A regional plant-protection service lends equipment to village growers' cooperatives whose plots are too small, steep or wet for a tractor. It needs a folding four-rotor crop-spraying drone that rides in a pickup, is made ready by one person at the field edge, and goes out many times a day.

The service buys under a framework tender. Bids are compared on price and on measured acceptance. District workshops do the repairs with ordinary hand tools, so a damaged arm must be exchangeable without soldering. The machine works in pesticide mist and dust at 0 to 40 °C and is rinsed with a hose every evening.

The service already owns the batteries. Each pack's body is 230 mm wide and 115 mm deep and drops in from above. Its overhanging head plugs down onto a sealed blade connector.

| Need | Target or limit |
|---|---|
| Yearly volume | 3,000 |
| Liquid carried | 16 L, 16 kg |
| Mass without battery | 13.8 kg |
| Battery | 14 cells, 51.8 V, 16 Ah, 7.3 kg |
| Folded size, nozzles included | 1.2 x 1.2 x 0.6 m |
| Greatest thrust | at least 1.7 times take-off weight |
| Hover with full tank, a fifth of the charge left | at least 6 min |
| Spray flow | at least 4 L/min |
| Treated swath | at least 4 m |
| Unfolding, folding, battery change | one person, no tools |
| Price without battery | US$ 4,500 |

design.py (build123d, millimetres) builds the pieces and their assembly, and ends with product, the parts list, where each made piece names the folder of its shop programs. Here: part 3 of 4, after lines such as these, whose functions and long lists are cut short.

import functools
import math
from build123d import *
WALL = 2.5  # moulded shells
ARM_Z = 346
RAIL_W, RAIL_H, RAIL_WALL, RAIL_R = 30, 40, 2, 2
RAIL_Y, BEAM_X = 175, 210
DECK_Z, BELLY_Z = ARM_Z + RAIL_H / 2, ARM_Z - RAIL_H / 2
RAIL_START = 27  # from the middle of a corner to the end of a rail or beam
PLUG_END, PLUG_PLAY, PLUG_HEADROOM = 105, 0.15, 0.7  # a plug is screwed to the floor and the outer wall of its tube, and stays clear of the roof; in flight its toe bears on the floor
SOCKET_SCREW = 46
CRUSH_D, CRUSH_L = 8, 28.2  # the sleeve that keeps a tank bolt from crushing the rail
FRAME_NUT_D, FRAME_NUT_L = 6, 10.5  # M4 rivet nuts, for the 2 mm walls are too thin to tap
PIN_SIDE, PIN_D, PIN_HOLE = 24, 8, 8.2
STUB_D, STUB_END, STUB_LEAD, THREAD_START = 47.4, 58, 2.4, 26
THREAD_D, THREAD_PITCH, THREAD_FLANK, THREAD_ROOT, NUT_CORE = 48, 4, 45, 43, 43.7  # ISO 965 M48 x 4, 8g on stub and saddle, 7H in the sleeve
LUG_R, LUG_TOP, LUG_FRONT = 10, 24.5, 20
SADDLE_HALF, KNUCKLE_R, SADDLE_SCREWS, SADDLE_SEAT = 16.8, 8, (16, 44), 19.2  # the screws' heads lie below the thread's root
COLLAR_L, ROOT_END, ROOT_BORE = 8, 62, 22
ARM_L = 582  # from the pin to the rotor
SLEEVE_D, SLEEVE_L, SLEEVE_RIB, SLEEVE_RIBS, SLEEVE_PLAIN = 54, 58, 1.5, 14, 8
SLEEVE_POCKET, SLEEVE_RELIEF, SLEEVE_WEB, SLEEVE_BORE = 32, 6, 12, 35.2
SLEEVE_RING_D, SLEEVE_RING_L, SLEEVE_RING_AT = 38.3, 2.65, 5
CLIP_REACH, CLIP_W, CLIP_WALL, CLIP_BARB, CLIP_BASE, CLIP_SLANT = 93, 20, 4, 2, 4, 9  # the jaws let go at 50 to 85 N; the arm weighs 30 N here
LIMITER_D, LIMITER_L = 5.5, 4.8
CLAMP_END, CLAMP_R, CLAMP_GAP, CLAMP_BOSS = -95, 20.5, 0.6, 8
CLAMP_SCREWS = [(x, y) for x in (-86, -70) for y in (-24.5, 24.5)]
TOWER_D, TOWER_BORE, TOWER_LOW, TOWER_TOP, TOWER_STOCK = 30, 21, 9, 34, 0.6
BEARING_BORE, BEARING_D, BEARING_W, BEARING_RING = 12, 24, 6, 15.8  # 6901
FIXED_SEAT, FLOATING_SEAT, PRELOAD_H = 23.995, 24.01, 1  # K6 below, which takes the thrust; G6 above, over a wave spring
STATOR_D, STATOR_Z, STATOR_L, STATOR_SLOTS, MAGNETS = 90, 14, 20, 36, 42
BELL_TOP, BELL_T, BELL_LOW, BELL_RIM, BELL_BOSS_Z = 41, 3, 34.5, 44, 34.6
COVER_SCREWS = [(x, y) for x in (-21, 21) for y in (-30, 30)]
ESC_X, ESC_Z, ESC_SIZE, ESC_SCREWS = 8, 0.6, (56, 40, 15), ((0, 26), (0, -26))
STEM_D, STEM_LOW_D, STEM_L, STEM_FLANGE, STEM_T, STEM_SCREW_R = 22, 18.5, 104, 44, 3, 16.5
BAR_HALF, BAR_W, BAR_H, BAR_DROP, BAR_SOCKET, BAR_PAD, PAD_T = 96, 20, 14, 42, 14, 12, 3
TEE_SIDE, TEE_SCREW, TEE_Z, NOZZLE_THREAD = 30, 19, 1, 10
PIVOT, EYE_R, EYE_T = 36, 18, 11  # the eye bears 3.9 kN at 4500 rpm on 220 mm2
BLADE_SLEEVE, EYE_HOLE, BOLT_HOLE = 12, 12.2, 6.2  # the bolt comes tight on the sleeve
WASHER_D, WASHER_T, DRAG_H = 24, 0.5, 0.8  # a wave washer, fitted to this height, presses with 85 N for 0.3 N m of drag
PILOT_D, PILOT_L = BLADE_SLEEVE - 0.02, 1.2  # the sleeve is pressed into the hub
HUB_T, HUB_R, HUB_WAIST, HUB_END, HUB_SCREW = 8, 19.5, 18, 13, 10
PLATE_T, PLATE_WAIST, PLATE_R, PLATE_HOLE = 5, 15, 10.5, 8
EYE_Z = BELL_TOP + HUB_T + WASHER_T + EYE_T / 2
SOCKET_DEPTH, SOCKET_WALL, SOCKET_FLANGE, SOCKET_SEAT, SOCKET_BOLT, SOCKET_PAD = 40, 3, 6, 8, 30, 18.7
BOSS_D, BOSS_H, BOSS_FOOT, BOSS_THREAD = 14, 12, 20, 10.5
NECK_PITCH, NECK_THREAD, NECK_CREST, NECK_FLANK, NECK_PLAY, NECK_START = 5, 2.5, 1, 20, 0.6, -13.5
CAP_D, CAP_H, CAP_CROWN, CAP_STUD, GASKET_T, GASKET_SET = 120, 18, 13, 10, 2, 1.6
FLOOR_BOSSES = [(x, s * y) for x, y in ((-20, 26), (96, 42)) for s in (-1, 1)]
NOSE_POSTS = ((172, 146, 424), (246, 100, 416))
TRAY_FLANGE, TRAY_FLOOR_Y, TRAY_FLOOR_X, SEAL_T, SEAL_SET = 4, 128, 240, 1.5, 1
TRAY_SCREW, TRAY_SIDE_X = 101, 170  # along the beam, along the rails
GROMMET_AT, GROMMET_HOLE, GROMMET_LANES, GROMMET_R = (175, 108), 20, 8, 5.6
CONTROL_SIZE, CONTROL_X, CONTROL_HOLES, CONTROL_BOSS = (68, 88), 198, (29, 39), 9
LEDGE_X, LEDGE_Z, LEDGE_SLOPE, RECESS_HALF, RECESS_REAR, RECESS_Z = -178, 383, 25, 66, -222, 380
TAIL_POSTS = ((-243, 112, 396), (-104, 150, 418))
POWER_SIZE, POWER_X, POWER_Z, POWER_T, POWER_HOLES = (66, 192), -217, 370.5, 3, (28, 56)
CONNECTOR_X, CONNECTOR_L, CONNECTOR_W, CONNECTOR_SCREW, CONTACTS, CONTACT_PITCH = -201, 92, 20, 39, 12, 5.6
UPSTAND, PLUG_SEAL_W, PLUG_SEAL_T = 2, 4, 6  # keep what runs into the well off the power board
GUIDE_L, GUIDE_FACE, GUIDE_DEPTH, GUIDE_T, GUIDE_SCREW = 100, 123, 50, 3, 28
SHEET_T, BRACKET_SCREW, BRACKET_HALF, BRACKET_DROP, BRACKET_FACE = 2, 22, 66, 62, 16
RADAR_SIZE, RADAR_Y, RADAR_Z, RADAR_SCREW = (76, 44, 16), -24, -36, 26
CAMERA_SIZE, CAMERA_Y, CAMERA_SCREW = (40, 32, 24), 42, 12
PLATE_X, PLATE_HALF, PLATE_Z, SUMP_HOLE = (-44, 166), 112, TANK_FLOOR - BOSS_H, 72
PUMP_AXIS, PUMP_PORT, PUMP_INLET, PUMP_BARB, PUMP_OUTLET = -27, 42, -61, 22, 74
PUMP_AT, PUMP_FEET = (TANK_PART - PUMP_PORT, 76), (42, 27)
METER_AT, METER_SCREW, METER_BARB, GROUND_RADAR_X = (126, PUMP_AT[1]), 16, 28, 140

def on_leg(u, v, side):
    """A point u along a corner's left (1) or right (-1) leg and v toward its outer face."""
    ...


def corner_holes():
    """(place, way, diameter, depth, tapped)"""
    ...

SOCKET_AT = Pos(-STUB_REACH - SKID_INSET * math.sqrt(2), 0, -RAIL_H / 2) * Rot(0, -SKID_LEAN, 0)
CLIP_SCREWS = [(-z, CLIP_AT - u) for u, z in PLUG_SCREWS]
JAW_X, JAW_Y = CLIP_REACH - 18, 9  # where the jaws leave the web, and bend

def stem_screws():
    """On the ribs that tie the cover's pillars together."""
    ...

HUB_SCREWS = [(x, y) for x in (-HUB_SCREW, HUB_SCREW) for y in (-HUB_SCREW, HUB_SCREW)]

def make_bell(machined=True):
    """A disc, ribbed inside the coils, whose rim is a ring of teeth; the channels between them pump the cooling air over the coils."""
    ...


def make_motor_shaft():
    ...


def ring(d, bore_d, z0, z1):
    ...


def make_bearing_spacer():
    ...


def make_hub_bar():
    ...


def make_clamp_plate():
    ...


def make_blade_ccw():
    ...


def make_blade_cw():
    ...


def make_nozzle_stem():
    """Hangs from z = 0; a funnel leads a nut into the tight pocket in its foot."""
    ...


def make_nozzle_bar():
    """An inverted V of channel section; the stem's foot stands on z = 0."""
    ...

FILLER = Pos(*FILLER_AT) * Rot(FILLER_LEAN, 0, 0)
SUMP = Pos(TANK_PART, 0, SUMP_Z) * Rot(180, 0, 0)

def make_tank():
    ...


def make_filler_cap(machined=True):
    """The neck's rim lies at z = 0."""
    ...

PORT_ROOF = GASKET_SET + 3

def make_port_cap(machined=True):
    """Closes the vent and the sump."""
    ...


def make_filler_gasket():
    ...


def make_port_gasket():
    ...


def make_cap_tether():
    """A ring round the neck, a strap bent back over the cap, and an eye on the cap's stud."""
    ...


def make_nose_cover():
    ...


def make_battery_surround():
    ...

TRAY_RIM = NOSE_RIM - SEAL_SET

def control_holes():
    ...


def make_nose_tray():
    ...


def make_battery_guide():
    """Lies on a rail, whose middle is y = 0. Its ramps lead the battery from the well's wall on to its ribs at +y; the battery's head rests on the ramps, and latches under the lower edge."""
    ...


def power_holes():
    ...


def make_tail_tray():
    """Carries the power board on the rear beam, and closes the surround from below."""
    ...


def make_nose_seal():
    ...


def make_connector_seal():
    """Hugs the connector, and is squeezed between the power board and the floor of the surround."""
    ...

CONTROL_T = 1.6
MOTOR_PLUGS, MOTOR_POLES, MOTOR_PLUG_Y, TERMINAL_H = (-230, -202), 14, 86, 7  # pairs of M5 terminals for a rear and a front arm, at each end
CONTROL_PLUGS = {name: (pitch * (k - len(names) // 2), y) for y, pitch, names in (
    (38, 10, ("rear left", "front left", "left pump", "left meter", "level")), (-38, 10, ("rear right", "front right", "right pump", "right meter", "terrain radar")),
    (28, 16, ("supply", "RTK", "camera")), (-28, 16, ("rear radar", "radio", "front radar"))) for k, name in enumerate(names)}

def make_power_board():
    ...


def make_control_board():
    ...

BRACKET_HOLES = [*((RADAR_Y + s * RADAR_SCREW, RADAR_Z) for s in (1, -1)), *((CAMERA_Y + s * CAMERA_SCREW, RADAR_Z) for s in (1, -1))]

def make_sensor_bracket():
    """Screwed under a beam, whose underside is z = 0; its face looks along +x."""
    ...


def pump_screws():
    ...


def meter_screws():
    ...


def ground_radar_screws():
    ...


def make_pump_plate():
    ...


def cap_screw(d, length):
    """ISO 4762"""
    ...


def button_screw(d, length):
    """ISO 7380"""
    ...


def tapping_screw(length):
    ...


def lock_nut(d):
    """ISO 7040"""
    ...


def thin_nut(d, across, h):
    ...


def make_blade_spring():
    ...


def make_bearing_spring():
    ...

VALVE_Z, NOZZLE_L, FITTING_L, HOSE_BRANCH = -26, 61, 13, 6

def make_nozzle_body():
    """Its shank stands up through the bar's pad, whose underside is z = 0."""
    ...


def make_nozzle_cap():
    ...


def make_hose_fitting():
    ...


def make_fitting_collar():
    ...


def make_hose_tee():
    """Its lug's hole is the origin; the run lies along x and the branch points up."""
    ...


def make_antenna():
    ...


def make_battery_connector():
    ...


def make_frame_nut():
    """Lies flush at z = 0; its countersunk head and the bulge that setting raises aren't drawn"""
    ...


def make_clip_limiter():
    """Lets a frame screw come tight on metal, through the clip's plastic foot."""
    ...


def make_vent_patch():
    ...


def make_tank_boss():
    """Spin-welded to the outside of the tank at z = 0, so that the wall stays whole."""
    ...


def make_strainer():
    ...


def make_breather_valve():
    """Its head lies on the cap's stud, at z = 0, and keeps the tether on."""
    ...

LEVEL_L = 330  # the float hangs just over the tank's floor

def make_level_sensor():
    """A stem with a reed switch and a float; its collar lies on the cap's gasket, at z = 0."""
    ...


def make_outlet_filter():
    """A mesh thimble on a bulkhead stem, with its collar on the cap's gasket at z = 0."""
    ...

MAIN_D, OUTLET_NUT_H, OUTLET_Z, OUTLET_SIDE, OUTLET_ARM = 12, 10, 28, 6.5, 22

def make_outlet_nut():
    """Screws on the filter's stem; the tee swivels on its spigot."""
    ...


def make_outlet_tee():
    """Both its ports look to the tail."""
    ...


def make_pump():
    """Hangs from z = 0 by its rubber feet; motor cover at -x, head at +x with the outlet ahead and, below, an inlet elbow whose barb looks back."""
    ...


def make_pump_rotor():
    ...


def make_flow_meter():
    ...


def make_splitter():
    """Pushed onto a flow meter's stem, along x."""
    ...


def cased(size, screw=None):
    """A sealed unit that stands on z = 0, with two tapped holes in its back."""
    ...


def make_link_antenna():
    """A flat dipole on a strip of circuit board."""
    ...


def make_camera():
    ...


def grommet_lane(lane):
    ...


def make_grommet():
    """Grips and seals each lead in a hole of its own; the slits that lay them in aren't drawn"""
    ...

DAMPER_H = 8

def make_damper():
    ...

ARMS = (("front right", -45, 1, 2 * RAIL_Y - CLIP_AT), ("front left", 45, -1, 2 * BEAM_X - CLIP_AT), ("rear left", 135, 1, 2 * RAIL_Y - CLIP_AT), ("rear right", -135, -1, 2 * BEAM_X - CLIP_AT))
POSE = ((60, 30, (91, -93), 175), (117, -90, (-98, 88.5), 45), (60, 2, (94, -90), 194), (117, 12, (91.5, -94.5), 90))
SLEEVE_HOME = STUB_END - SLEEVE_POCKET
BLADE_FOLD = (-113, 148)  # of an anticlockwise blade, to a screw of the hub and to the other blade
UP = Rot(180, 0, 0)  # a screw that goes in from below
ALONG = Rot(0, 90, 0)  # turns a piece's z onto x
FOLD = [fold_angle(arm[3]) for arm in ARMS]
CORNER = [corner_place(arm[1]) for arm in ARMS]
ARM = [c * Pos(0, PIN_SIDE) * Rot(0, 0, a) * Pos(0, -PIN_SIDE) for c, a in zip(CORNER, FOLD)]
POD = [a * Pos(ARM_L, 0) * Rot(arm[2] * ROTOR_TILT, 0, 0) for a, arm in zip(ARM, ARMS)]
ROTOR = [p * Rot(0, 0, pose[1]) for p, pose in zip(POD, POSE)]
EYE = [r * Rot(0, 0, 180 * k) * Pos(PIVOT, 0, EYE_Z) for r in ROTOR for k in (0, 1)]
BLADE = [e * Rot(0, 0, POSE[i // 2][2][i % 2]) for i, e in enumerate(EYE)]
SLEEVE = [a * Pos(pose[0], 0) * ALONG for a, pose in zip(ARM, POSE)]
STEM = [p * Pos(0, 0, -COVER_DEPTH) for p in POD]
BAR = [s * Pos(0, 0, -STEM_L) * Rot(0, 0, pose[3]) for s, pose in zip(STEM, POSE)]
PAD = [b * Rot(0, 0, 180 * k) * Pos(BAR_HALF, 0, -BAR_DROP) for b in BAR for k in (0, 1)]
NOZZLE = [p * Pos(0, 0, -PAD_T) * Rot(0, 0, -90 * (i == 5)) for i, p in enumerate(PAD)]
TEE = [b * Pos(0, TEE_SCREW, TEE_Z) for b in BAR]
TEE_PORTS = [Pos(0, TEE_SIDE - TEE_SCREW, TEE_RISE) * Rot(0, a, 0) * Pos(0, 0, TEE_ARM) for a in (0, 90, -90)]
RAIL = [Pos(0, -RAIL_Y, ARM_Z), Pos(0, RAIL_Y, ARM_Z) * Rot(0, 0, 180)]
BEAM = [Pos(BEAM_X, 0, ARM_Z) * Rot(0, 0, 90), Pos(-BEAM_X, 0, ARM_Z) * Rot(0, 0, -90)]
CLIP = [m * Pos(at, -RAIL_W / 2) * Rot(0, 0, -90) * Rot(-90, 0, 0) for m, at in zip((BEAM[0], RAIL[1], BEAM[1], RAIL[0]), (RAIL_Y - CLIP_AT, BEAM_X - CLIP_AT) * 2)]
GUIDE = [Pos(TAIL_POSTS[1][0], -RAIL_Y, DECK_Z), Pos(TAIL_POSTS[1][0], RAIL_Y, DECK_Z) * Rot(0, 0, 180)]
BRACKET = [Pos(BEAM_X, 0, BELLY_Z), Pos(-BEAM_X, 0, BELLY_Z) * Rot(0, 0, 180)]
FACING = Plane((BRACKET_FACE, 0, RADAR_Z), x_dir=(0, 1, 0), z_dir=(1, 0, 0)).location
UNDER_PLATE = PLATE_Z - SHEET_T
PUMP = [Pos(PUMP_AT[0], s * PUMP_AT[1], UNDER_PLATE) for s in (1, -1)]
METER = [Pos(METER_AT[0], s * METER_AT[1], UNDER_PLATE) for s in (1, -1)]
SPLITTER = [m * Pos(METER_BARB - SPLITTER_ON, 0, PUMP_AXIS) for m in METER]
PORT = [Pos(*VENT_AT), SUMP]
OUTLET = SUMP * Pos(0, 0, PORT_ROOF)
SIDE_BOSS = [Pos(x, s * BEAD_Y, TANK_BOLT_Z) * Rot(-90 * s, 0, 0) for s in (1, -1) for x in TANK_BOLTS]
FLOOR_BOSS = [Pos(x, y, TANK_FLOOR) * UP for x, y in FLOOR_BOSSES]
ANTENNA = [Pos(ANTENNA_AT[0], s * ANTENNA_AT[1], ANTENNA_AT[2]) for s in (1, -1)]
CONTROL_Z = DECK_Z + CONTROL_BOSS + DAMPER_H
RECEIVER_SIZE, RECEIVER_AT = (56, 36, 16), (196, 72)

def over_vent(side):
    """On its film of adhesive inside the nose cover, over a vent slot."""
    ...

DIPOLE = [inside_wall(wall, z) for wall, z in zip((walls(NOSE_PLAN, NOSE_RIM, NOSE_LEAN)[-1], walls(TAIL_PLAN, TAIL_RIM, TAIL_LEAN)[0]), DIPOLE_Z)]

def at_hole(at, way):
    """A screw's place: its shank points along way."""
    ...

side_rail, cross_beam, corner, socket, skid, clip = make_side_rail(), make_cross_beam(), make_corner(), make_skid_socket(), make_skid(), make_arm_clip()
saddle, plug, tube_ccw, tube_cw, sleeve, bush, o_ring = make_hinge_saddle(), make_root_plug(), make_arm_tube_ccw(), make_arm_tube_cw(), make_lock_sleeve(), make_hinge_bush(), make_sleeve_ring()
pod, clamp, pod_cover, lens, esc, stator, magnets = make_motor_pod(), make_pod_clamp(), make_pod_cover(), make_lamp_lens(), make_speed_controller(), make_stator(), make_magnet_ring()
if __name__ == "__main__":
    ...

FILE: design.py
    bell, shaft, spacer, hub, clamp_plate, blade_ccw, blade_cw = make_bell(), make_motor_shaft(), make_bearing_spacer(), make_hub_bar(), make_clamp_plate(), make_blade_ccw(), make_blade_cw()
    inner_ring, outer_ring = ring(BEARING_RING, BEARING_BORE, 0, BEARING_W), ring(BEARING_D, BEARING_RING + 0.1, 0, BEARING_W)
    bearing_spring, blade_spring, dipole = make_bearing_spring(), make_blade_spring(), make_link_antenna()
    stem, bar, nozzle, nozzle_cap, fitting, collar, tee = make_nozzle_stem(), make_nozzle_bar(), make_nozzle_body(), make_nozzle_cap(), make_hose_fitting(), make_fitting_collar(), make_hose_tee()
    guide, bracket, port_cap, port_gasket, tank_boss, antenna = make_battery_guide(), make_sensor_bracket(), make_port_cap(), make_port_gasket(), make_tank_boss(), make_antenna()
    pump, pump_rotor, meter, radar, receiver, grommet, damper = make_pump(), make_pump_rotor(), make_flow_meter(), cased(RADAR_SIZE, RADAR_SCREW), cased(RECEIVER_SIZE), make_grommet(), make_damper()
    m3x6, m3x8, m4x10, m4x14, m4x16, m4x25, m5x12, m5x14, m5x16, m5x45, m6x25 = (cap_screw(*size) for size in ((3, 6), (3, 8), (4, 10), (4, 14), (4, 16), (4, 25), (5, 12), (5, 14), (5, 16), (5, 45), (6, 25)))
    b4x8, b4x12, b5x12, b5x40, b8x60 = (button_screw(*size) for size in ((4, 8), (4, 12), (5, 12), (5, 40), (8, 60)))
    frame_nut, limiter, blade_sleeve, vent_patch = make_frame_nut(), make_clip_limiter(), ring(BLADE_SLEEVE, BOLT_HOLE, -PILOT_L, EYE_T + 2 * WASHER_T + DRAG_H), make_vent_patch()
    crush_sleeve, splitter = ring(CRUSH_D, 5.3, 0, CRUSH_L), make_splitter()
    tapping, nut5, nut8, insert = tapping_screw(13), lock_nut(5), lock_nut(8), ring(4, 3, -6, 0)
    blade_washer, shaft_washer, disc_spring, nut10 = ring(WASHER_D, EYE_HOLE, 0, WASHER_T), ring(15, 5.3, 0, 1.2), ring(10, 5.3, 0, 0.5), thin_nut(10, 16, 5)
    bearing_places = [p * Pos(0, 0, z) for p in POD for z in (TOWER_LOW, TOWER_TOP - BEARING_W)]
    plug_holes = [(c, at, way) for c in CORNER for at, way, d, _, _ in corner_holes() if d == 4 and at[1] > 0]
    socket_places = [c * SOCKET_AT for c in CORNER]
    guide_places = [p * Pos(u, 0) for p in GUIDE for u in (-GUIDE_SCREW, GUIDE_SCREW)]
    tray_places = [Pos(x, s * y, DECK_Z) for x, y in ((-BEAM_X, TRAY_SCREW), (BEAM_X, TRAY_SCREW), (TRAY_SIDE_X, RAIL_Y)) for s in (1, -1)]
    bracket_places = [p * Pos(0, s * BRACKET_SCREW) * UP for p in BRACKET for s in (1, -1)]
    nut_places = [*guide_places, *tray_places, *bracket_places, *(Pos(CONNECTOR_X, s * CONNECTOR_SCREW, DECK_Z) for s in (1, -1))]
    clip_places = [p * at_hole((0, y, z), (-1, 0, 0)) for p in CLIP for y, z in CLIP_SCREWS]
    sensor_screws = [b * at_hole((BRACKET_FACE - SHEET_T, y, z), (1, 0, 0)) for b, count in zip(BRACKET, (4, 2)) for y, z in BRACKET_HOLES[:count]]

    assembly = Compound(children=[
        *[p * side_rail for p in RAIL],  # Side rail
        *[p * cross_beam for p in BEAM],  # Cross beam
        *[p * corner for p in CORNER],  # Corner
        *[c * at_hole(Vector(at) - Vector(way) * RAIL_WALL, way) * m4x10 for c, at, way in plug_holes],  # Frame screw
        *[p * frame_nut for p in nut_places],  # Frame nut
        *[p * socket for p in socket_places],  # Skid socket
        *[c * Pos(*on_leg(SOCKET_SCREW, 0, s), -RAIL_H / 2 - SOCKET_FLANGE) * UP * m5x16 for c in CORNER for s in (1, -1)],  # Socket screw
        *[Rot(0, 0, a) * skid for a in (0, 180)],  # Skid
        *[p * at_hole((0, -SOCKET_PAD, -SOCKET_BOLT), (0, 1, 0)) * m5x45 for p in socket_places],  # Skid bolt
        *[p * at_hole((0, SOCKET_PAD, -SOCKET_BOLT), (0, -1, 0)) * nut5 for p in socket_places],  # Skid nut
        *[p * clip for p in CLIP],  # Arm clip
        *[p * limiter for p in clip_places],  # Clip limiter
        *[p * Pos(0, 0, LIMITER_L) * m4x14 for p in clip_places],  # Clip screw
        *[p * guide for p in GUIDE],  # Battery guide
        *[p * Pos(0, 0, GUIDE_T) * b4x12 for p in guide_places],  # Guide screw
        Location() * make_tail_tray(),  # Tail tray-1
        *[p * Pos(0, 0, WALL) * b4x12 for p in tray_places],  # Tray screw
        Pos(POWER_X, 0, POWER_Z) * make_power_board(),  # Power board-1
        *[Pos(*at, POWER_Z + POWER_T) * tapping for at in power_holes()],  # Board screw
        Pos(CONNECTOR_X, 0, POWER_Z + POWER_T) * make_battery_connector(),  # Battery connector-1
        *[Pos(CONNECTOR_X, s * CONNECTOR_SCREW, POWER_Z + POWER_T + 9) * m4x25 for s in (1, -1)],  # Connector screw
        Pos(CONNECTOR_X, 0, (POWER_Z + POWER_T + RECESS_Z - WALL - PLUG_SEAL_T) / 2) * make_connector_seal(),  # Connector seal-1
        Location() * make_battery_surround(),  # Battery surround-1
        *[Pos(x, s * y, z - WALL) * UP * tapping for x, y, z in TAIL_POSTS for s in (1, -1)],  # Surround screw
        *[p * antenna for p in ANTENNA],  # Antenna
        *[p * Pos(0, 0, -WALL) * UP * nut10 for p in ANTENNA],  # Antenna nut
        Location() * make_nose_tray(),  # Nose tray-1
        *[Pos(GROMMET_AT[0], s * GROMMET_AT[1], DECK_Z) * grommet for s in (1, -1)],  # Grommet
        *[Pos(*at, DECK_Z + CONTROL_BOSS) * insert for at in control_holes()],  # Insert
        *[Pos(*at, DECK_Z + CONTROL_BOSS) * damper for at in control_holes()],  # Damper
        Pos(CONTROL_X, 0, CONTROL_Z) * make_control_board(),  # Control board-1
        *[Pos(*at, CONTROL_Z + CONTROL_T) * m3x6 for at in control_holes()],  # Control screw
        Pos(RECEIVER_AT[0], RECEIVER_AT[1], DECK_Z + WALL) * receiver,  # RTK receiver-1
        Pos(RECEIVER_AT[0], -RECEIVER_AT[1], DECK_Z + WALL) * receiver,  # Radio receiver-1
        Pos(0, 0, TRAY_RIM - (SEAL_T - SEAL_SET) / 2) * make_nose_seal(),  # Nose seal-1
        Location() * make_nose_cover(),  # Nose cover-1
        *[over_vent(s) * vent_patch for s in (1, -1)],  # Vent patch
        *[p * dipole for p in DIPOLE],  # Link antenna
        *[Pos(x, s * y, z - WALL) * UP * tapping for x, y, z in NOSE_POSTS for s in (1, -1)],  # Nose screw
        *[p * bracket for p in BRACKET],  # Sensor bracket
        *[p * Pos(0, 0, SHEET_T) * b4x12 for p in bracket_places],  # Bracket screw
        *[p * FACING * Pos(RADAR_Y, 0) * radar for p in BRACKET],  # Obstacle radar
        BRACKET[0] * FACING * Pos(CAMERA_Y, 0) * make_camera(),  # Camera-1
        *[p * m3x8 for p in sensor_screws],  # Sensor screw

        Location() * make_tank(),  # Tank-1
        *[p * tank_boss for p in SIDE_BOSS + FLOOR_BOSS],  # Tank boss
        *[p * Pos(0, 0, BOSS_H + RAIL_WALL) * crush_sleeve for p in SIDE_BOSS],  # Crush sleeve
        *[p * Pos(0, 0, BOSS_H + RAIL_WALL + CRUSH_L) * b5x40 for p in SIDE_BOSS],  # Tank bolt
        FILLER * make_strainer(),  # Strainer-1
        FILLER * Pos(0, 0, (GASKET_SET - GASKET_T) / 2) * make_filler_gasket(),  # Filler gasket-1
        FILLER * make_filler_cap(),  # Filler cap-1
        FILLER * Rot(0, 0, -78) * make_cap_tether(),  # Cap tether-1
        FILLER * Pos(0, 0, CAP_CROWN + 3) * make_breather_valve(),  # Breather valve-1
        *[p * port_cap for p in PORT],  # Port cap
        *[p * Pos(0, 0, (GASKET_SET - GASKET_T) / 2) * port_gasket for p in PORT],  # Port gasket
        PORT[0] * make_level_sensor(),  # Level sensor-1
        PORT[0] * Pos(0, 0, PORT_ROOF) * thin_nut(12, 18, 6),  # Sensor nut-1
        SUMP * make_outlet_filter(),  # Outlet filter-1
        OUTLET * make_outlet_nut(),  # Outlet nut-1
        OUTLET * make_outlet_tee(),  # Outlet tee-1
        Pos(0, 0, UNDER_PLATE) * make_pump_plate(),  # Pump plate-1
        *[Pos(*at, UNDER_PLATE) * UP * b5x12 for at in FLOOR_BOSSES],  # Plate screw
        *[p * pump for p in PUMP],  # Pump
        *[p * Pos(0, 0, PUMP_AXIS) * ALONG * pump_rotor for p in PUMP],  # Pump rotor
        *[Pos(*at, PLATE_Z) * b4x8 for at in pump_screws()],  # Pump screw
        *[p * meter for p in METER],  # Flow meter
        *[p * splitter for p in SPLITTER],  # Splitter
        Pos(GROUND_RADAR_X, 0, UNDER_PLATE) * UP * Rot(0, 0, 90) * radar,  # Terrain radar-1
        *[Pos(*at, PLATE_Z) * m3x8 for at in meter_screws() + ground_radar_screws()],  # Meter screw

        *[c * Pos(0, PIN_SIDE, LUG_TOP) * b8x60 for c in CORNER],  # Hinge bolt
        *[c * Pos(0, PIN_SIDE, -LUG_TOP) * UP * nut8 for c in CORNER],  # Hinge nut
        *[p * tube_ccw for p, arm in zip(ARM, ARMS) if arm[2] > 0],  # Arm tube CCW
        *[p * tube_cw for p, arm in zip(ARM, ARMS) if arm[2] < 0],  # Arm tube CW
        *[p * ALONG * plug for p in ARM],  # Root plug
        *[p * saddle for p in ARM],  # Hinge saddle
        *[p * at_hole((x, SADDLE_SEAT, 0), (0, -1, 0)) * b4x8 for p in ARM for x in SADDLE_SCREWS],  # Saddle screw
        *[p * Pos(0, PIN_SIDE) * flip * Pos(0, 0, SADDLE_HALF) * bush for p in ARM for flip in (Location(), UP)],  # Hinge bush
        *[p * sleeve for p in SLEEVE],  # Lock sleeve
        *[p * Pos(0, 0, SLEEVE_POCKET + SLEEVE_RING_AT + SLEEVE_RING_L / 2) * o_ring for p in SLEEVE],  # Sleeve ring
        *[p * pod for p in POD],  # Motor pod
        *[p * UP * clamp for p in POD],  # Pod clamp
        *[p * Pos(*at, CLAMP_BOSS) * m4x16 for p in POD for at in CLAMP_SCREWS],  # Clamp screw
        *[p * outer_ring for p in bearing_places],  # Bearing outer ring
        *[p * inner_ring for p in bearing_places],  # Bearing inner ring
        *[p * Pos(0, 0, TOWER_LOW + BEARING_W) * spacer for p in POD],  # Bearing spacer
        *[p * Pos(0, 0, TOWER_TOP - BEARING_W - PRELOAD_H / 2) * bearing_spring for p in POD],  # Bearing spring
        *[p * stator for p in POD],  # Stator
        *[p * magnets for p in ROTOR],  # Magnet ring
        *[p * bell for p in ROTOR],  # Bell
        *[p * shaft for p in ROTOR],  # Motor shaft
        *[p * Pos(0, 0, TOWER_LOW) * UP * shaft_washer for p in ROTOR],  # Shaft washer
        *[p * Pos(0, 0, TOWER_LOW - 1.2) * UP * m5x12 for p in ROTOR],  # Shaft screw
        *[p * Pos(0, 0, ESC_Z) * esc for p in POD],  # Speed controller
        *[p * Pos(*at, ESC_Z - 2) * UP * m3x8 for p in POD for at in ESC_SCREWS],  # Controller screw
        *[p * pod_cover for p in POD],  # Pod cover
        *[p * lens for p in POD],  # Lamp lens
        *[p * Pos(*at, -WALL) * UP * m3x8 for p in POD for at in COVER_SCREWS],  # Cover screw
        *[p * Pos(0, 0, BELL_TOP) * hub for p in ROTOR],  # Hub bar
        *[p * Pos(*at, BELL_TOP + HUB_T) * m4x14 for p in ROTOR for at in HUB_SCREWS],  # Hub screw
        *[p * Pos(0, 0, -EYE_T / 2 - WASHER_T) * blade_sleeve for p in EYE],  # Blade sleeve
        *[p * Pos(0, 0, z) * blade_washer for p in EYE for z in (-EYE_T / 2 - WASHER_T, EYE_T / 2)],  # Blade washer
        *[p * blade_ccw for i, p in enumerate(BLADE) if ARMS[i // 2][2] > 0],  # Blade CCW
        *[p * blade_cw for i, p in enumerate(BLADE) if ARMS[i // 2][2] < 0],  # Blade CW
        *[p * Pos(0, 0, EYE_T / 2 + WASHER_T + DRAG_H / 2) * blade_spring for p in EYE],  # Blade spring
        *[p * Pos(0, 0, EYE_Z + EYE_T / 2 + WASHER_T + DRAG_H) * clamp_plate for p in ROTOR],  # Clamp plate
        *[p * Pos(0, 0, EYE_T / 2 + WASHER_T + DRAG_H + PLATE_T) * m6x25 for p in EYE],  # Blade bolt
        *[p * stem for p in STEM],  # Nozzle stem
        *[p * Pos(*at, -STEM_T) * UP * tapping for p in STEM for at in stem_screws()],  # Stem screw
        *[p * Pos(0, 0, STEM_T - STEM_L) * nut5 for p in STEM],  # Swivel nut
        *[p * Pos(0, 0, -STEM_L - PAD_T) * UP * disc_spring for p in STEM],  # Swivel washer
        *[p * Pos(0, 0, -STEM_L - PAD_T - 0.5) * UP * m5x14 for p in STEM],  # Swivel screw
        *[p * bar for p in BAR],  # Nozzle bar
        *[p * nozzle for p in NOZZLE],  # Nozzle body
        *[p * Pos(0, 0, -NOZZLE_L) * nozzle_cap for p in NOZZLE],  # Nozzle cap
        *[p * fitting for p in PAD],  # Hose fitting
        *[p * Pos(0, 0, FITTING_L) * collar for p in PAD],  # Fitting collar
        *[p * tee for p in TEE],  # Hose tee
        *[p * port * collar for p in TEE for port in TEE_PORTS],  # Tee collar
        *[p * Pos(0, 0, 3) * tapping for p in TEE],  # Tee screw
    ])

    def made(material, finish, **more):
        return {"material": material, "finish": finish, **more}

    def bought(name, material, finish, grams, **more):
        return {"bought": name, "material": material, "finish": finish, "grams": grams, **more}

    def standard(name, finish="stainless steel"):
        return {"bought": name, "finish": finish}

    def thread(male, d, pitch, start, way, length):
        return {"male": male, "d": d, "pitch": pitch, "from": list(start), "to": list(Vector(start) + Vector(way) * length)}

    def tapped(d, points, depth, way=(0, 0, 1)):
        return [thread(False, d, {3: 0.5, 4: 0.7, 5: 0.8, 6: 1}[d], (*p, 0)[:3], way, depth) for p in points]

    def point(place, *at):
        return list((place * Pos(*at)).position)

    def way(place, *along):
        return list((place * Pos(*along)).position - place.position)

    def n(name, *numbers):
        return [f"{name}-{k}" for k in numbers]

    def every(name, count):
        return n(name, *range(1, count + 1))

    def of(k, *kinds):
        """Arm k's share of each kind: a name, or a name and its number to an arm."""
        pairs = [(kind, 1) if isinstance(kind, str) else kind for kind in kinds]
        return [f"{name}-{k * count + i + 1}" for name, count in pairs for i in range(count)]

    def tube_copy(k):
        return f"Arm tube {'CCW' if ARMS[k][2] > 0 else 'CW'}-{k // 2 + 1}"

    def put(copies, come=None, travel=40, **more):
        return {"put": [copies] if isinstance(copies, str) else copies, **({"from": list(come), "travel": travel} if come else {}), **more}

    def blade_copy(i):
        return f"Blade {'CCW' if ARMS[i // 2][2] > 0 else 'CW'}-{i // 4 * 2 + i % 2 + 1}"

    X, Y, Z, DOWN = (1, 0, 0), (0, 1, 0), (0, 0, 1), (0, 0, -1)
    CAST, GLASS_NYLON, BLACK, GREY, BLUE, WHITE = "aluminium A380", "PA6-GF30", "black plastic", "#9a9ea6 plastic", "#1c2fb0 plastic", "white plastic"
    BLACK_ANODISED, BLUE_ANODISED = "#19191b anodised aluminium", "#1c2fb0 anodised aluminium"
    MOTOR = f"frameless outrunner motor {STATOR_D} x {STATOR_L}, N42SH magnets, resin-coated windings, 100 rpm/V, 52 V, 48 A continuous, 90 A peak"
    BEARING = "BEARING 6901 2RS, stainless, C3"
    PUMP_UNIT, NOZZLE_UNIT = "diaphragm pump with brushless motor and driver, 52 V 60 W, 3.5 bar, 5 L/min, IP67", "nozzle holder M10x1 with check valve, cap and flat-fan tip 110-015"
    OUTLET_UNIT, TUBE = "push-in swivel branch elbow 2 x 12 mm, M12x1 female with sealing ring", "carbon fibre tube 35 x 32, cut and drilled"
    FITTING_UNIT, TEE_UNIT = "push-in fitting 6 mm, M10x1 female with sealing ring", "push-in tee 8-6-6 mm with lug"

    pieces = {
        "Side rail": made("aluminium 6061-T6", BLACK_ANODISED),
        "Cross beam": made("aluminium 6061-T6", BLACK_ANODISED),
        "Corner": made(CAST, "black paint", threads=[thread(True, THREAD_D, THREAD_PITCH, (THREAD_START, 0, 0), X, STUB_END - THREAD_START)]),
        "Skid socket": made(CAST, "black paint"),
        "Skid": made("aluminium 6061-T6", "black paint"),
        "Arm clip": made("acetal (POM)", BLACK),
        "Battery guide": made(GLASS_NYLON, BLACK),
        "Tail tray": made("ASA", BLACK),
        "Battery surround": made("ASA", GREY),
        "Nose tray": made("ASA", BLACK),
        "Nose cover": made("ASA", GREY),
        "Nose seal": made("foam", "black rubber"),
        "Connector seal": made("foam", "black rubber"),
        "Power board": made("FR4", "black plastic"),
        "Control board": made("FR4", "green plastic"),
        "Sensor bracket": made("aluminium 5052-H32", BLACK_ANODISED),
        "Pump plate": made("aluminium 5052-H32", BLACK_ANODISED),
        "Tank": made("HDPE", WHITE),
        "Filler cap": made("PP", BLACK),
        "Port cap": made("PP", WHITE),
        "Filler gasket": made("rubber FKM", "black rubber"),
        "Port gasket": made("rubber FKM", "black rubber"),
        "Cap tether": made("rubber EPDM", "black rubber"),
        "Hinge saddle": made(CAST, "#1c2fb0 paint"),
        "Root plug": made("aluminium 6061-T6", BLUE_ANODISED),
        "Lock sleeve": made("aluminium 6061-T6", BLUE_ANODISED, threads=[thread(False, THREAD_D, THREAD_PITCH, (0, 0, 0), Z, SLEEVE_POCKET - SLEEVE_RELIEF)]),
        "Motor pod": made(CAST, "black paint"),
        "Pod clamp": made(CAST, "black paint"),
        "Pod cover": made(GLASS_NYLON, BLACK),
        "Lamp lens": made("PC", WHITE),
        "Bell": made(CAST, "black paint"),
        "Motor shaft": made("stainless steel 420", "stainless steel"),
        "Bearing spacer": made("aluminium 6061-T6", "aluminium"),
        "Hub bar": made("aluminium 7075-T6", BLACK_ANODISED),
        "Clamp plate": made("aluminium 6061-T6", BLACK_ANODISED),
        "Blade CCW": made(GLASS_NYLON, "#26242a plastic"),
        "Blade CW": made(GLASS_NYLON, "#26242a plastic"),
        "Nozzle stem": made(GLASS_NYLON, BLACK),
        "Nozzle bar": made(GLASS_NYLON, BLACK),

        **{f"Arm tube {hand}": bought(f"{TUBE} for a {hand} rotor", "carbon fibre", "#1d1d1f plastic", 131) for hand in ("CCW", "CW")},
        "Hinge bush": bought("flanged plain bush 8 x 10 x 10", "acetal (POM)", BLACK, 0.6),  # sold oversize, drawn as pressed in
        "Sleeve ring": standard("ORING 34.6x2", "black rubber"),
        "Stator": bought(MOTOR, "electrical steel M270-35A", "copper", 560),
        "Magnet ring": bought(MOTOR, "mild steel S235", "black paint", 155),
        "Bearing outer ring": bought(BEARING, "stainless steel 420", "stainless steel", 7),
        "Bearing inner ring": bought(BEARING, "stainless steel 420", "stainless steel", 4),
        "Bearing spring": bought("wave washer 19 x 23.5 x 0.3, 1.4 free, 50 N at 1", "stainless spring steel 301", "stainless steel", 0.4, flexible=True),
        "Blade spring": bought("wave washer 12.3 x 24 x 0.3, 1.3 free, 85 N at 0.8", "stainless spring steel 301", "stainless steel", 0.8, flexible=True),
        "Speed controller": bought("potted speed controller 14S 80 A, 120 A peak, with position lamp", "aluminium 6061-T6", BLACK_ANODISED, 85),
        "Blade washer": bought("thrust washer 12.2 x 24 x 0.5", "acetal (POM)", BLACK, 0.25),
        "Shaft washer": bought("large washer 5.3 x 15 x 1.2", "stainless steel 304", "stainless steel", 1.5),
        "Swivel washer": bought("disc spring 10 x 5.2 x 0.4, 0.7 free, 250 N", "stainless spring steel 301", "stainless steel", 0.2),
        "Nozzle body": bought(NOZZLE_UNIT, "PP", BLACK, 24, threads=[thread(True, NOZZLE_THREAD, 1, (0, 0, 9), DOWN, 9)]),
        "Nozzle cap": bought(NOZZLE_UNIT, "acetal (POM)", "#17a65a plastic", 6),
        "Hose fitting": bought(FITTING_UNIT, "acetal (POM)", BLACK, 4, threads=[thread(False, NOZZLE_THREAD, 1, (0, 0, 0), Z, 7.5)]),
        "Fitting collar": bought(FITTING_UNIT, "acetal (POM)", BLUE, 0.4),
        "Hose tee": bought(TEE_UNIT, "acetal (POM)", BLACK, 8),
        "Tee collar": bought(TEE_UNIT, "acetal (POM)", BLUE, 0.4),
        "Antenna": bought("helical GNSS antenna, M10x1 stud", "ASA", BLACK, 24, threads=[thread(True, 10, 1, (0, 0, 0), DOWN, 9)]),
        "Antenna nut": standard("ISO4035 M10x1"),
        "Battery connector": bought("sealed blade battery connector 60 V 300 A, 400 A for 10 s, with sealing rings for its screws", "PBT-GF30", BLACK, 60),
        "Link antenna": bought("self-adhesive flat dipole 2.4 GHz, 80 x 10, with coaxial socket", "FR4", BLACK, 2),
        "Tank boss": bought("spin-weld boss 20 x 12 with a blind stainless M5 insert", "HDPE", WHITE, 5, threads=tapped(5, [(0, 0, BOSS_H)], BOSS_THREAD, DOWN)),
        "Strainer": bought("filler strainer 88 mm, 50 mesh", "PP", WHITE, 18),
        "Level sensor": bought(f"reed float switch {LEVEL_L} mm, M12x1", "PP", WHITE, 30, threads=[thread(True, 12, 1, (0, 0, 0), Z, 11)]),
        "Sensor nut": bought("thin nut M12x1", "PA6", WHITE, 1, threads=[thread(False, 12, 1, (0, 0, 0), Z, 6)]),
        "Outlet filter": bought("suction filter 100 mesh, M12x1 bulkhead stem", "PP", WHITE, 9, threads=[thread(True, 12, 1, (0, 0, 0), Z, 15)]),
        "Outlet nut": bought(OUTLET_UNIT, "stainless steel 316", "stainless steel", 20, threads=[thread(False, 12, 1, (0, 0, 0), Z, OUTLET_NUT_H + 1)]),
        "Outlet tee": bought(OUTLET_UNIT, "acetal (POM)", BLACK, 14),
        "Pump": bought(PUMP_UNIT, GLASS_NYLON, BLACK, 290, threads=tapped(4, [(a * PUMP_FEET[0], b * PUMP_FEET[1]) for a in (-1, 1) for b in (-1, 1)], 8, DOWN)),
        "Pump rotor": bought(PUMP_UNIT, "mild steel S235", "black paint", 98),
        "Flow meter": bought("turbine flow meter 5 to 24 V, open collector, 0.3 to 6 L/min", "acetal (POM)", BLACK, 30, threads=tapped(3, [(0, s * METER_SCREW) for s in (1, -1)], 7, DOWN)),
        "Splitter": bought("push-in Y splitter 8-8-8 mm", "acetal (POM)", BLACK, 8),

        "Frame nut": bought("countersunk knurled rivet nut M4", "stainless steel 304", "stainless steel", 1.2, threads=tapped(4, [(0, 0, 0)], FRAME_NUT_L, DOWN)),
        "Clip limiter": bought("flanged compression limiter 4.2 x 5.5 x 4.8", "stainless steel 304", "stainless steel", 0.5),
        "Blade sleeve": bought("ground spacer 6.2 x 12 x 14", "stainless steel 304", "stainless steel", 9.2),
        "Vent patch": bought("self-adhesive vent membrane 27 x 7 on a polyester carrier, IP67", "PET", BLACK, 0.2),
        "Crush sleeve": bought("spacer 5.3 x 8 x 28.2", "aluminium 6061-T6", BLACK_ANODISED, 2.1),
        "Breather valve": bought("push-in breather and pressure relief valve 4 mm, opens at 30 mbar", "rubber FKM", "black rubber", 1),
        "Obstacle radar": bought("obstacle radar 12 V 3 W, 1 to 20 m", "PC", BLACK, 75, threads=tapped(3, [(s * RADAR_SCREW, 0) for s in (1, -1)], 8)),
        "Terrain radar": bought("terrain radar 12 V 2 W, 1 to 20 m", "PC", BLACK, 75, threads=tapped(3, [(s * RADAR_SCREW, 0) for s in (1, -1)], 8)),
        "Camera": bought("720p camera with landing light 12 V 6 W", "PC", BLACK, 45, threads=tapped(3, [(s * CAMERA_SCREW, 0) for s in (1, -1)], 8)),
        "RTK receiver": bought("two-antenna RTK receiver 5 V 1.5 W", "ABS", BLACK, 40),
        "Radio receiver": bought("2.4 GHz control and video radio 12 V 4 W", "ABS", BLACK, 40),
        "Grommet": bought("split cable seal for a 20 mm hole, 8 x 3 and 1 x 2.5 mm, with a plug for a spare hole", "rubber EPDM", "black rubber", 2),
        "Insert": standard("INSERT M3x6", "brass"),
        "Damper": bought("rubber mount 7 x 8, M3 male and female", "rubber NBR", "black rubber", 1.2, threads=[thread(True, 3, 0.5, (0, 0, 0), DOWN, 5), *tapped(3, [(0, 0, DAMPER_H)], 5.5, DOWN)]),
        **{f"{name} screw": standard("ISO4762 M3x8") for name in ("Sensor", "Meter", "Controller", "Cover")},
        **{f"{name} screw": standard("ISO7380 M4x12") for name in ("Guide", "Tray", "Bracket")},
        **{f"{name} screw": standard("TAPPING 3.5x13") for name in ("Board", "Surround", "Nose", "Stem", "Tee")},
        **{f"{name} screw": standard("ISO7380 M4x8") for name in ("Pump", "Saddle")},
        "Control screw": standard("ISO4762 M3x6"),
        "Frame screw": standard("ISO4762 M4x10"),
        "Clip screw": standard("ISO4762 M4x14"),
        "Hub screw": standard("ISO4762 M4x14"),
        "Clamp screw": standard("ISO4762 M4x16"),
        "Connector screw": standard("ISO4762 M4x25"),
        "Shaft screw": standard("ISO4762 M5x12"),
        "Socket screw": standard("ISO4762 M5x16"),
        "Swivel screw": standard("ISO4762 M5x14"),
        "Skid bolt": standard("ISO4762 M5x45"),
        "Blade bolt": standard("ISO4762 M6x25"),
        "Plate screw": standard("ISO7380 M5x12"),
        "Tank bolt": standard("ISO7380 M5x40"),
        "Hinge bolt": standard("ISO7380 M8x60"),
        "Skid nut": standard("ISO7040 M5"),
        "Swivel nut": standard("ISO7040 M5"),
        "Hinge nut": standard("ISO7040 M8"),  # run up to the lug and no further, so that the arm swings
    }
    for name, piece in pieces.items():
        if "bought" not in piece:
            piece["folder"] = name.lower().replace(" ", "_")

    # Every screw that goes into metal has a locking patch on its thread, which the joins can't name
    bodies, joints, stops, drives, limbs, followers = {"frame": []}, [], [], [], [], []
    carriers = [*n("Side rail", 1, 1, 2, 2), *n("Cross beam", 2, 2, 1, 1), *n("Side rail", 2, 1), *n("Cross beam", 1, 1, 2, 2, 2, 2)]
    joins = [*([boss, "Tank-1", "weld"] for boss in every("Tank boss", 8)), *([nut, member_copy, "crimp"] for nut, member_copy in zip(every("Frame nut", len(nut_places)), carriers)),
             *([piece, "Nose tray-1", "press"] for piece in every("Insert", 4)),  # melted in with their 4.6 mm knurl
             *([f"{unit} receiver-1", "Nose tray-1", "glue"] for unit in ("RTK", "Radio")),  # on adhesive pads
             ["Nose seal-1", "Nose tray-1", "glue"], *([patch, "Nose cover-1", "glue"] for patch in every("Vent patch", 2)), ["Battery connector-1", "Power board-1", "solder"],
             *([piece, "Nose tray-1", "press"] for piece in every("Grommet", 2)), ["Cap tether-1", "Filler cap-1", "press"], ["Filler gasket-1", "Filler cap-1", "press"], ["Breather valve-1", "Filler cap-1", "press"], ["Strainer-1", "Tank-1", "rests"],
             ["Link antenna-1", "Nose cover-1", "glue"], ["Link antenna-2", "Battery surround-1", "glue"],
             *([f"Splitter-{k}", f"Flow meter-{k}", "press"] for k in (1, 2))]  # its collet grips the meter's stem
    opened = {f"{arm[0]} fold": -angle for arm, angle in zip(ARMS, FOLD)}
    spread = {f"{arm[0]} blade {i + 1}": -turn for arm, pose in zip(ARMS, POSE) for i, turn in enumerate(pose[2])}
    locked, squared, arm_steps, blade_steps = {}, {}, [], []
    for k, (name, heading, sense, _) in enumerate(ARMS):
        arm, rotor, lock, fold, swivel = (f"{name} {part}" for part in ("arm", "rotor", "sleeve", "fold", "nozzle bar"))
        one = lambda kind: f"{kind}-{k + 1}"
        out, back, side, up, down = way(ARM[k], *X), way(ARM[k], -1, 0, 0), way(ARM[k], *Y), way(POD[k], *Z), way(POD[k], *DOWN)
        tube = tube_copy(k)
        bodies[arm] = [tube] + of(k, "Root plug", "Hinge saddle", ("Saddle screw", 2), ("Hinge bush", 2), "Motor pod", "Pod clamp", ("Clamp screw", 4), ("Bearing outer ring", 2),
                                  "Bearing spring", "Stator", "Speed controller", ("Controller screw", 2), "Pod cover", "Lamp lens", ("Cover screw", 4), "Nozzle stem", ("Stem screw", 4),
                                  "Swivel nut", "Swivel washer", "Swivel screw")
        bodies[lock] = of(k, "Lock sleeve", "Sleeve ring")
        bodies[rotor] = of(k, ("Bearing inner ring", 2), "Bearing spacer", "Magnet ring", "Bell", "Motor shaft", "Shaft washer", "Shaft screw", "Hub bar", ("Hub screw", 4),
                           ("Blade sleeve", 2), ("Blade washer", 4), ("Blade spring", 2), "Clamp plate", ("Blade bolt", 2))
        bodies[swivel] = of(k, "Nozzle bar", ("Nozzle body", 2), ("Nozzle cap", 2), ("Hose fitting", 2), ("Fitting collar", 2), "Hose tee", ("Tee collar", 3), "Tee screw")
        joins += [[one("Root plug"), tube, "glue"], [one("Stator"), one("Motor pod"), "glue"], [one("Magnet ring"), one("Bell"), "glue"],
                  [one("Lamp lens"), one("Pod cover"), "glue"], [one("Motor shaft"), one("Bell"), "press"], [one("Swivel nut"), one("Nozzle stem"), "press"],
                  *([piece, one("Hinge saddle"), "press"] for piece in of(k, ("Hinge bush", 2))), [f"Bearing outer ring-{2 * k + 1}", one("Motor pod"), "press"],
                  *([piece, one("Motor shaft"), "press"] for piece in of(k, ("Bearing inner ring", 2))), *([piece, one("Hub bar"), "press"] for piece in of(k, ("Blade sleeve", 2)))]
        home = POSE[k][0] - SLEEVE_HOME
        locked.update({f"{lock}.slide": home, f"{lock}.turn": home / THREAD_PITCH * 360})
        squared[swivel] = 90 + sense * 45 - POSE[k][3]
        joints += [
            # Each motor lies in the way of the next arm, so the arms are first eased out of their clips.
            {"name": fold, "type": "hinge", "on": "frame", "moves": arm, "at": point(CORNER[k], 0, PIN_SIDE, 0), "axis": Z, "range": [-FOLD[k], 0],
             "after": {f"{ARMS[k - 1][0]} fold": -45}, "holds_by": [one("Arm clip"), tube]},
            # The sleeve slides freely to the stub, and turns only for the last 32 mm, on the thread that locks the arm
            {"name": lock, "type": "turn-slide", "on": arm, "moves": lock, "at": point(SLEEVE[k], 0, 0, 0), "axis": back,
             "range": {"slide": [POSE[k][0] + SLEEVE_L - ARM_L - CLAMP_END - 2, home], "turn": [0, locked[f"{lock}.turn"]]}, "after": opened, "holds_by": [one("Sleeve ring"), tube]},
            {"name": rotor, "type": "hinge", "on": arm, "moves": rotor, "at": point(POD[k], 0, 0, TOWER_TOP), "axis": up, "after": {**opened, **spread}},
            # The bar has no stop of its own; its hose lets it turn about a quarter turn each way from the middle
            {"name": swivel, "type": "hinge", "on": arm, "moves": swivel, "at": point(BAR[k], 0, 0, 0), "axis": up, "after": opened, "holds_by": [one("Swivel washer"), one("Nozzle bar")]}]
        for i, turn in enumerate(POSE[k][2]):
            this, other = f"{name} blade {i + 1}", f"{name} blade {2 - i}"
            bodies[this] = [blade_copy(2 * k + i)]
            joints.append({"name": this, "type": "hinge", "on": rotor, "moves": this, "at": point(EYE[2 * k + i], 0, 0, 0), "axis": up, "range": sorted(sense * a - turn for a in BLADE_FOLD),
                           "after": {**opened, other: spread[other]}, "holds_by": [f"Blade washer-{4 * k + 2 * i + 2}", blade_copy(2 * k + i)]})
        stops += [{"joint": fold, "at": -FOLD[k], "between": [tube, one("Corner")]}, {"joint": fold, "at": 0, "between": [tube, one("Arm clip")]},
                  {"joint": f"{lock}.slide", "at": home, "between": [one("Lock sleeve"), one("Corner")]}]
        for jaw, s in (("lower", 1), ("upper", -1)):  # the tube spreads them by their barbs' 2 mm
            limbs.append({"name": f"{name} {jaw} jaw", "of": one("Arm clip"), "box": [[JAW_X - 6, min(JAW_Y * s, 30 * s), -CLIP_W], [CLIP_REACH + 30, max(JAW_Y * s, 30 * s), CLIP_W]],
                          "at": point(CLIP[k], JAW_X, s * JAW_Y, 0), "axis": way(CLIP[k], 0, 0, s), "range": [0, 5]})
            followers.append({"joint": limbs[-1]["name"], "between": [limbs[-1]["name"], tube], "toward": -1})
        # 4 N m at 3000 rpm hover with a full tank, 8 N m at 4300 rpm lift twice that; the motor gives 0.095 N m an ampere.
        drives.append({"joint": rotor, "by": [one("Stator"), one("Magnet ring")], "rated": 4.5, "peak": 8, "speed": 4500 * 6})

        outer, inner = of(k, ("Bearing outer ring", 2)), of(k, ("Bearing inner ring", 2))
        bushes, collars = of(k, ("Hinge bush", 2)), of(k, ("Tee collar", 3))
        arm_steps += [
            {"group": rotor, "steps": [put(one("Bell")), put(one("Motor shaft"), up, 45), put(one("Magnet ring"), down)]},
            {"group": f"{name} hub", "steps": [put(one("Hub bar")), put(of(k, ("Blade sleeve", 2)), up)]},
            {"group": f"{name} motor", "steps": [
                put(one("Motor pod")), put([outer[0], inner[0]], down), put(one("Bearing spacer"), up), put(one("Bearing spring"), up), put([outer[1], inner[1]], up), put(one("Stator"), up), put(f"@{rotor}", up, 50),
                put(one("Shaft washer"), down), put(one("Shaft screw"), down), put(one("Speed controller"), down), put(of(k, ("Controller screw", 2)), down),
                put(f"@{name} hub", up), put(of(k, ("Hub screw", 4)), up)]},
            {"group": f"{name} cover", "steps": [put(one("Pod cover")), put(one("Lamp lens"), up)]},
            {"group": swivel, "steps": [
                put(one("Nozzle bar")), put(of(k, ("Nozzle body", 2), ("Nozzle cap", 2)), down), put(of(k, ("Hose fitting", 2), ("Fitting collar", 2)), up),
                put([one("Hose tee"), *collars], up), put(one("Tee screw"), up)]},
            {"group": f"{name} stem", "steps": [put(one("Nozzle stem")), put(one("Swivel nut"), up, 110)]},
            {"group": lock, "steps": [put(one("Lock sleeve")), put(one("Sleeve ring"), back)]},
            {"group": f"{name} knuckle", "steps": [put(one("Hinge saddle")), put(bushes[0], Z), put(bushes[1], DOWN)]},
            {"group": arm, "steps": [
                put(tube), put(one("Root plug"), back, 80), put(f"@{lock}", out, ARM_L), put(f"@{name} knuckle", side), put(of(k, ("Saddle screw", 2)), side),
                put(f"@{name} motor", up, 60), put(one("Pod clamp"), down), put(of(k, ("Clamp screw", 4)), up), put(f"@{name} cover", down), put(of(k, ("Cover screw", 4)), down),
                put(f"@{name} stem", down), put(of(k, ("Stem screw", 4)), down, 120), put(f"@{swivel}", down), put(one("Swivel washer"), down), put(one("Swivel screw"), down)]},
            put(f"@{arm}", way(ARM[k], 0, -1, 0), 100), put(one("Hinge bolt"), Z, 70), put(one("Hinge nut"), DOWN)]
    for k in (1, 0, 2, 3):
        washers, up = of(k, ("Blade washer", 4)), way(POD[k], *Z)
        lower, upper = (2 * k, 2 * k + 1) if k == 3 else (2 * k + 1, 2 * k)  # the folded blades overlap
        blade_steps += [put(washers[::2], up), put(blade_copy(lower), up), put(blade_copy(upper), up), put(washers[1::2], up), put(of(k, ("Blade spring", 2)), up), put(of(k, "Clamp plate"), up),
                        put(of(k, ("Blade bolt", 2)), up)]
    for k, name in enumerate(("left pump", "right pump")):
        bodies[name] = of(k, "Pump rotor")
        joints.append({"name": name, "type": "hinge", "on": "frame", "moves": name, "at": point(PUMP[k], 0, 0, PUMP_AXIS), "axis": X})
        drives.append({"joint": name, "by": of(k, "Pump", "Pump rotor"), "rated": 0.15, "peak": 0.3, "speed": 3000 * 6})
    # The tether's ring stays on the neck and its strap bends; the sensor's lead is pulled before the vent's cap turns
    for name, neck, gasket, *carried in (("filler cap", FILLER, "Filler gasket-1", "Filler cap-1", "Cap tether-1", "Breather valve-1"), ("vent cap", PORT[0], "Port gasket-1", "Port cap-1", "Level sensor-1", "Sensor nut-1"),
                                         ("sump cap", SUMP, "Port gasket-2", "Port cap-2", "Outlet filter-1", "Outlet nut-1")):
        bodies[name] = [*carried, gasket]
        joints.append({"name": name, "type": "screw", "on": "frame", "moves": name, "at": point(neck, 0, 0, 0), "axis": way(neck, *Z), "pitch": NECK_PITCH, "range": [0, 900],
                       "comes_out": True, "holds_by": [gasket, "Tank-1"]})
    # The tee stays with its hoses while the sump's cap turns, and their loops let cap and filter down out of the neck.
    bodies["sump swivel"] = ["Outlet tee-1"]
    joints.append({"name": "sump swivel", "type": "hinge", "on": "sump cap", "moves": "sump swivel", "at": point(OUTLET, 0, 0, OUTLET_NUT_H), "axis": way(OUTLET, *Z)})

    screws_in = lambda name, places, travel=30: [put(f"{name}-{i + 1}", way(p, *Z), travel) for i, p in enumerate(places)]
    screwed_on = lambda cap, neck, travel: put(cap, path=[way(neck, 0, 0, 3 * NECK_PITCH), way(neck, 0, 0, travel)], lead=NECK_PITCH, at=point(neck, 0, 0, 0))
    filler_up, left, right = way(FILLER, *Z), Y, (0, -1, 0)
    order = [
        put("Cross beam-2"), put("Corner-3", left, PLUG_END), put("Corner-4", right, PLUG_END), put(every("Side rail", 2), X, PLUG_END),
        {"group": "front end", "steps": [put("Cross beam-1"), put("Corner-1", right, PLUG_END), put("Corner-2", left, PLUG_END)]}, put("@front end", X, PLUG_END),
        *screws_in("Frame screw", [c * at_hole(at, along) for c, at, along in plug_holes]),
        *(put(f"Arm clip-{k + 1}", way(p, *X)) for k, p in enumerate(CLIP)), *screws_in("Clip limiter", clip_places), *screws_in("Clip screw", clip_places),
        *screws_in("Frame nut", nut_places),
        *(step for k, (a, b) in enumerate(((4, 1), (2, 3))) for step in (
            {"group": f"skid {k + 1}", "steps": [put(f"Skid-{k + 1}"), *(s for c in (a, b) for s in (
                put(f"Skid socket-{c}", way(socket_places[c - 1], *Z), 50), put(f"Skid bolt-{c}", way(socket_places[c - 1], 0, -1, 0), 50), put(f"Skid nut-{c}", way(socket_places[c - 1], *Y))))]},
            put(f"@skid {k + 1}", DOWN))),
        put(every("Socket screw", 8), DOWN, 18),
        *(step for k, p in enumerate(BRACKET) for step in (
            {"group": f"sensors {k + 1}", "steps": [put(f"Sensor bracket-{k + 1}"), put([f"Obstacle radar-{k + 1}", "Camera-1"][:2 - k], way(p, *X)),
                                                    put(n("Sensor screw", *((1, 2, 3, 4), (5, 6))[k]), way(p, -1, 0, 0))]}, put(f"@sensors {k + 1}", DOWN))),
        put(every("Bracket screw", 4), DOWN), put(every("Battery guide", 2), Z, 60), put(every("Guide screw", 4), Z),
        *(step for k, (inside, outside) in enumerate((("Level sensor-1", "Sensor nut-1"), ("Outlet filter-1", ["Outlet nut-1", "Outlet tee-1"]))) for step in (
            {"group": f"port {k + 1}", "steps": [put(f"Port cap-{k + 1}"), put(f"Port gasket-{k + 1}", way(PORT[k], *DOWN)), put(inside, way(PORT[k], *DOWN)), put(outside, way(PORT[k], *Z))]},)),
        {"group": "filler cap", "steps": [put("Filler cap-1"), put("Filler gasket-1", way(FILLER, *DOWN))]},
        {"group": "tank", "steps": [put("Tank-1"), *screws_in("Tank boss", SIDE_BOSS + FLOOR_BOSS), screwed_on("@port 1", PORT[0], LEVEL_L), screwed_on("@port 2", SUMP, 50),
                                    put("Strainer-1", filler_up, 60), screwed_on("@filler cap", FILLER, 20), put("Cap tether-1", in_place="threaded"),  # its ring is stretched over the neck before the cap goes on
                                    put("Breather valve-1", filler_up, 20)]},
        put("@tank", Z, 280), *screws_in("Crush sleeve", SIDE_BOSS, 35), *screws_in("Tank bolt", SIDE_BOSS, 45),
        {"group": "pumps", "steps": [put("Pump plate-1"), put([*every("Pump", 2), *every("Pump rotor", 2)], DOWN), put(every("Pump screw", 8), Z),
                                     put([*every("Flow meter", 2), "Terrain radar-1"], DOWN), put(every("Meter screw", 6), Z), put(every("Splitter", 2), X)]},
        put("@pumps", DOWN, 80), put(every("Plate screw", 4), DOWN, 60),
        *arm_steps, *blade_steps, put("Tail tray-1", Z), put(n("Tray screw", 1, 2), Z),
        # The connector is soldered in on the bench, from the open underside of the preheated board.
        {"group": "power board", "steps": [put("Power board-1"), put("Battery connector-1", Z)]}, put("@power board", Z), put(every("Board screw", 4), Z), put(every("Connector screw", 2), Z), put("Connector seal-1", Z),
        {"group": "surround", "steps": [put("Battery surround-1"), put(every("Antenna", 2), Z), put(every("Antenna nut", 2), DOWN, 70), put("Link antenna-2", way(DIPOLE[1], *Z), 8)]}, put("@surround", Z, 80),
        {"group": "nose tray", "steps": [put("Nose tray-1"), put(every("Grommet", 2), Z), put(every("Insert", 4), Z), put(every("Damper", 4), Z), put("Nose seal-1", Z, 50)]},
        put("@nose tray", Z), put(n("Tray screw", 3, 4, 5, 6), Z), put("Control board-1", Z), put(every("Control screw", 4), Z), put(["RTK receiver-1", "Radio receiver-1"], Z),
        {"group": "nose cover", "steps": [put("Nose cover-1"), *screws_in("Vent patch", [over_vent(1), over_vent(-1)], 20), put("Link antenna-1", way(DIPOLE[0], *Z), 20)]},
        put("@nose cover", Z, 60), put(every("Nose screw", 4), DOWN, 70), put(every("Surround screw", 4), DOWN, 60)]

    def cable(d, finish, *legs):
        """legs: (body, place, points in that place's coordinates); a point may carry its direction as a fourth item."""
        path = [(body, Vector(point(place, *p[:3])), p[3:] and Vector(way(place, *p[3])).normalized()) for body, place, points in legs for p in points]
        spans = [(b[1] - a[1]).normalized() for a, b in zip(path, path[1:])]
        ways = [spans[0], *((a + b).normalized() for a, b in zip(spans, spans[1:])), spans[-1]]
        return {"d": d, "finish": finish, "through": [[body, list(p), list(w if given == () else given)] for (body, p, given), w in zip(path, ways)]}

    def on_frame(side, *points):
        """Points of the left side, or their mirror images."""
        return "frame", Location(), [(x, side * y, *rest) for x, y, *rest in points]

    def through_arm(k, y, z, *in_pod):
        """Out of the corner, round the knuckle and up the tube to the motor. The lines slide in the root plug and lie in three loose turns, which swell to take 44 mm as the arm opens."""
        arm, turns = f"{ARMS[k][0]} arm", 3
        lay = [(ROOT_END + 10 + (ARM_L - ROOT_END - 110) * i / (4 * turns), *tuple(Vector(y, z).rotate(Axis.Z, 90 * i))[:2]) for i in range(4 * turns + 1)]
        return ("frame", CORNER[k], [(-19, y - 2, z, X)]), (arm, ARM[k], [(-13, y + 3, z, (1, -0.45, 0)), (4, y, z, X), *lay]), (arm, POD[k], in_pod)

    def from_control(plug, lane):
        """From a socket of the control board, over the receiver and down through the grommet on that side."""
        (u, v), (x, y) = CONTROL_PLUGS[plug], GROMMET_AT
        x, y = x + grommet_lane(lane)[0], y + grommet_lane(lane)[1]
        top = CONTROL_Z + CONTROL_T + 4
        return on_frame(math.copysign(1, v), (CONTROL_X + u, abs(v), top), (CONTROL_X + u, abs(v) + 1, top + 8), ((CONTROL_X + u + x) / 2, 74, top + 24), (x, y - 1, DECK_Z + 18), (x, y, DECK_Z + 5, DOWN), (x, y, DECK_Z - 3, DOWN))

    def from_power(side, x):
        """From the ring lug on a terminal; lugs and their screws aren't drawn"""
        z = POWER_Z + POWER_T + TERMINAL_H + 2.5
        return on_frame(side, (x, MOTOR_PLUG_Y, z), (x, MOTOR_PLUG_Y + 10, z), (max(x, TAIL_POSTS[0][0] + 11), TAIL_POSTS[0][1], z - 2))

    def along_rail(side, y, z):
        """Backward inside a side rail, from the gap at its front end."""
        end, y, z = BEAM_X - RAIL_START, RAIL_Y + y, ARM_Z + z
        return on_frame(side, (end - 3, 139, z), (end + 6, 153, z), (end + 7, 163, z), (end - 3, y, z), (end - 20, y, z), (20 - end, y, z), (-end, y, z))

    # Supply: 51.8 V, 58.8 V when full, 14 cells, through the battery connector (400 A for 10 s) to the power board. The battery, which is out, brings its own switch and protection.
    #   51.8 V, 4 x 27 A in hover and 85 A at most: M5 terminals J2 to J5 and J9 to J12 (85 A), two 10 AWG leads to each speed controller, three 10 AWG phase leads on to its motor.
    #     Their ring lugs pass through plug, corner and rail, so an arm comes off with its leads and nothing is soldered.
    #   51.8 V, 2 x 1.2 A: fuses F1 and F2, sockets J6 and J7, a twin lead to each pump's own driver.
    #   51.8 V, 0.5 A: fuse F3, socket J8, a twin lead through the left rail to the control board, whose three converters bear 100 V.
    #   12 V, 0.55 A, for flight: the radio (two coaxial leads to its antennas), and from it 5 V for the RTK receiver (two coaxial leads) and 3.3 V for the chips and the level switch.
    #   12 V, 0.7 A, for sensors: three radars and both flow meters, each with its own lead and resettable fuse.
    #   12 V, 0.5 A: the camera with its landing light, alone on its converter.
    # Each speed controller and pump has its throttle lead from the control board. There are no brakes or encoders.
    # The drives stop when the throttle pulses end: by the hand controller's stop switch, or by the battery's own switch.
    # Liquid: sump filter, swivel tee, two pumps and meters, a splitter each, one hose up each arm, a tee, two nozzles: 8 x 0.56 L/min at 2.7 bar.
    # Both boards are lacquered against spray after their test; the nose is splash-proof
    RED, SHEATH, HOSE = "red plastic", "black rubber", "clear"
    cables = []
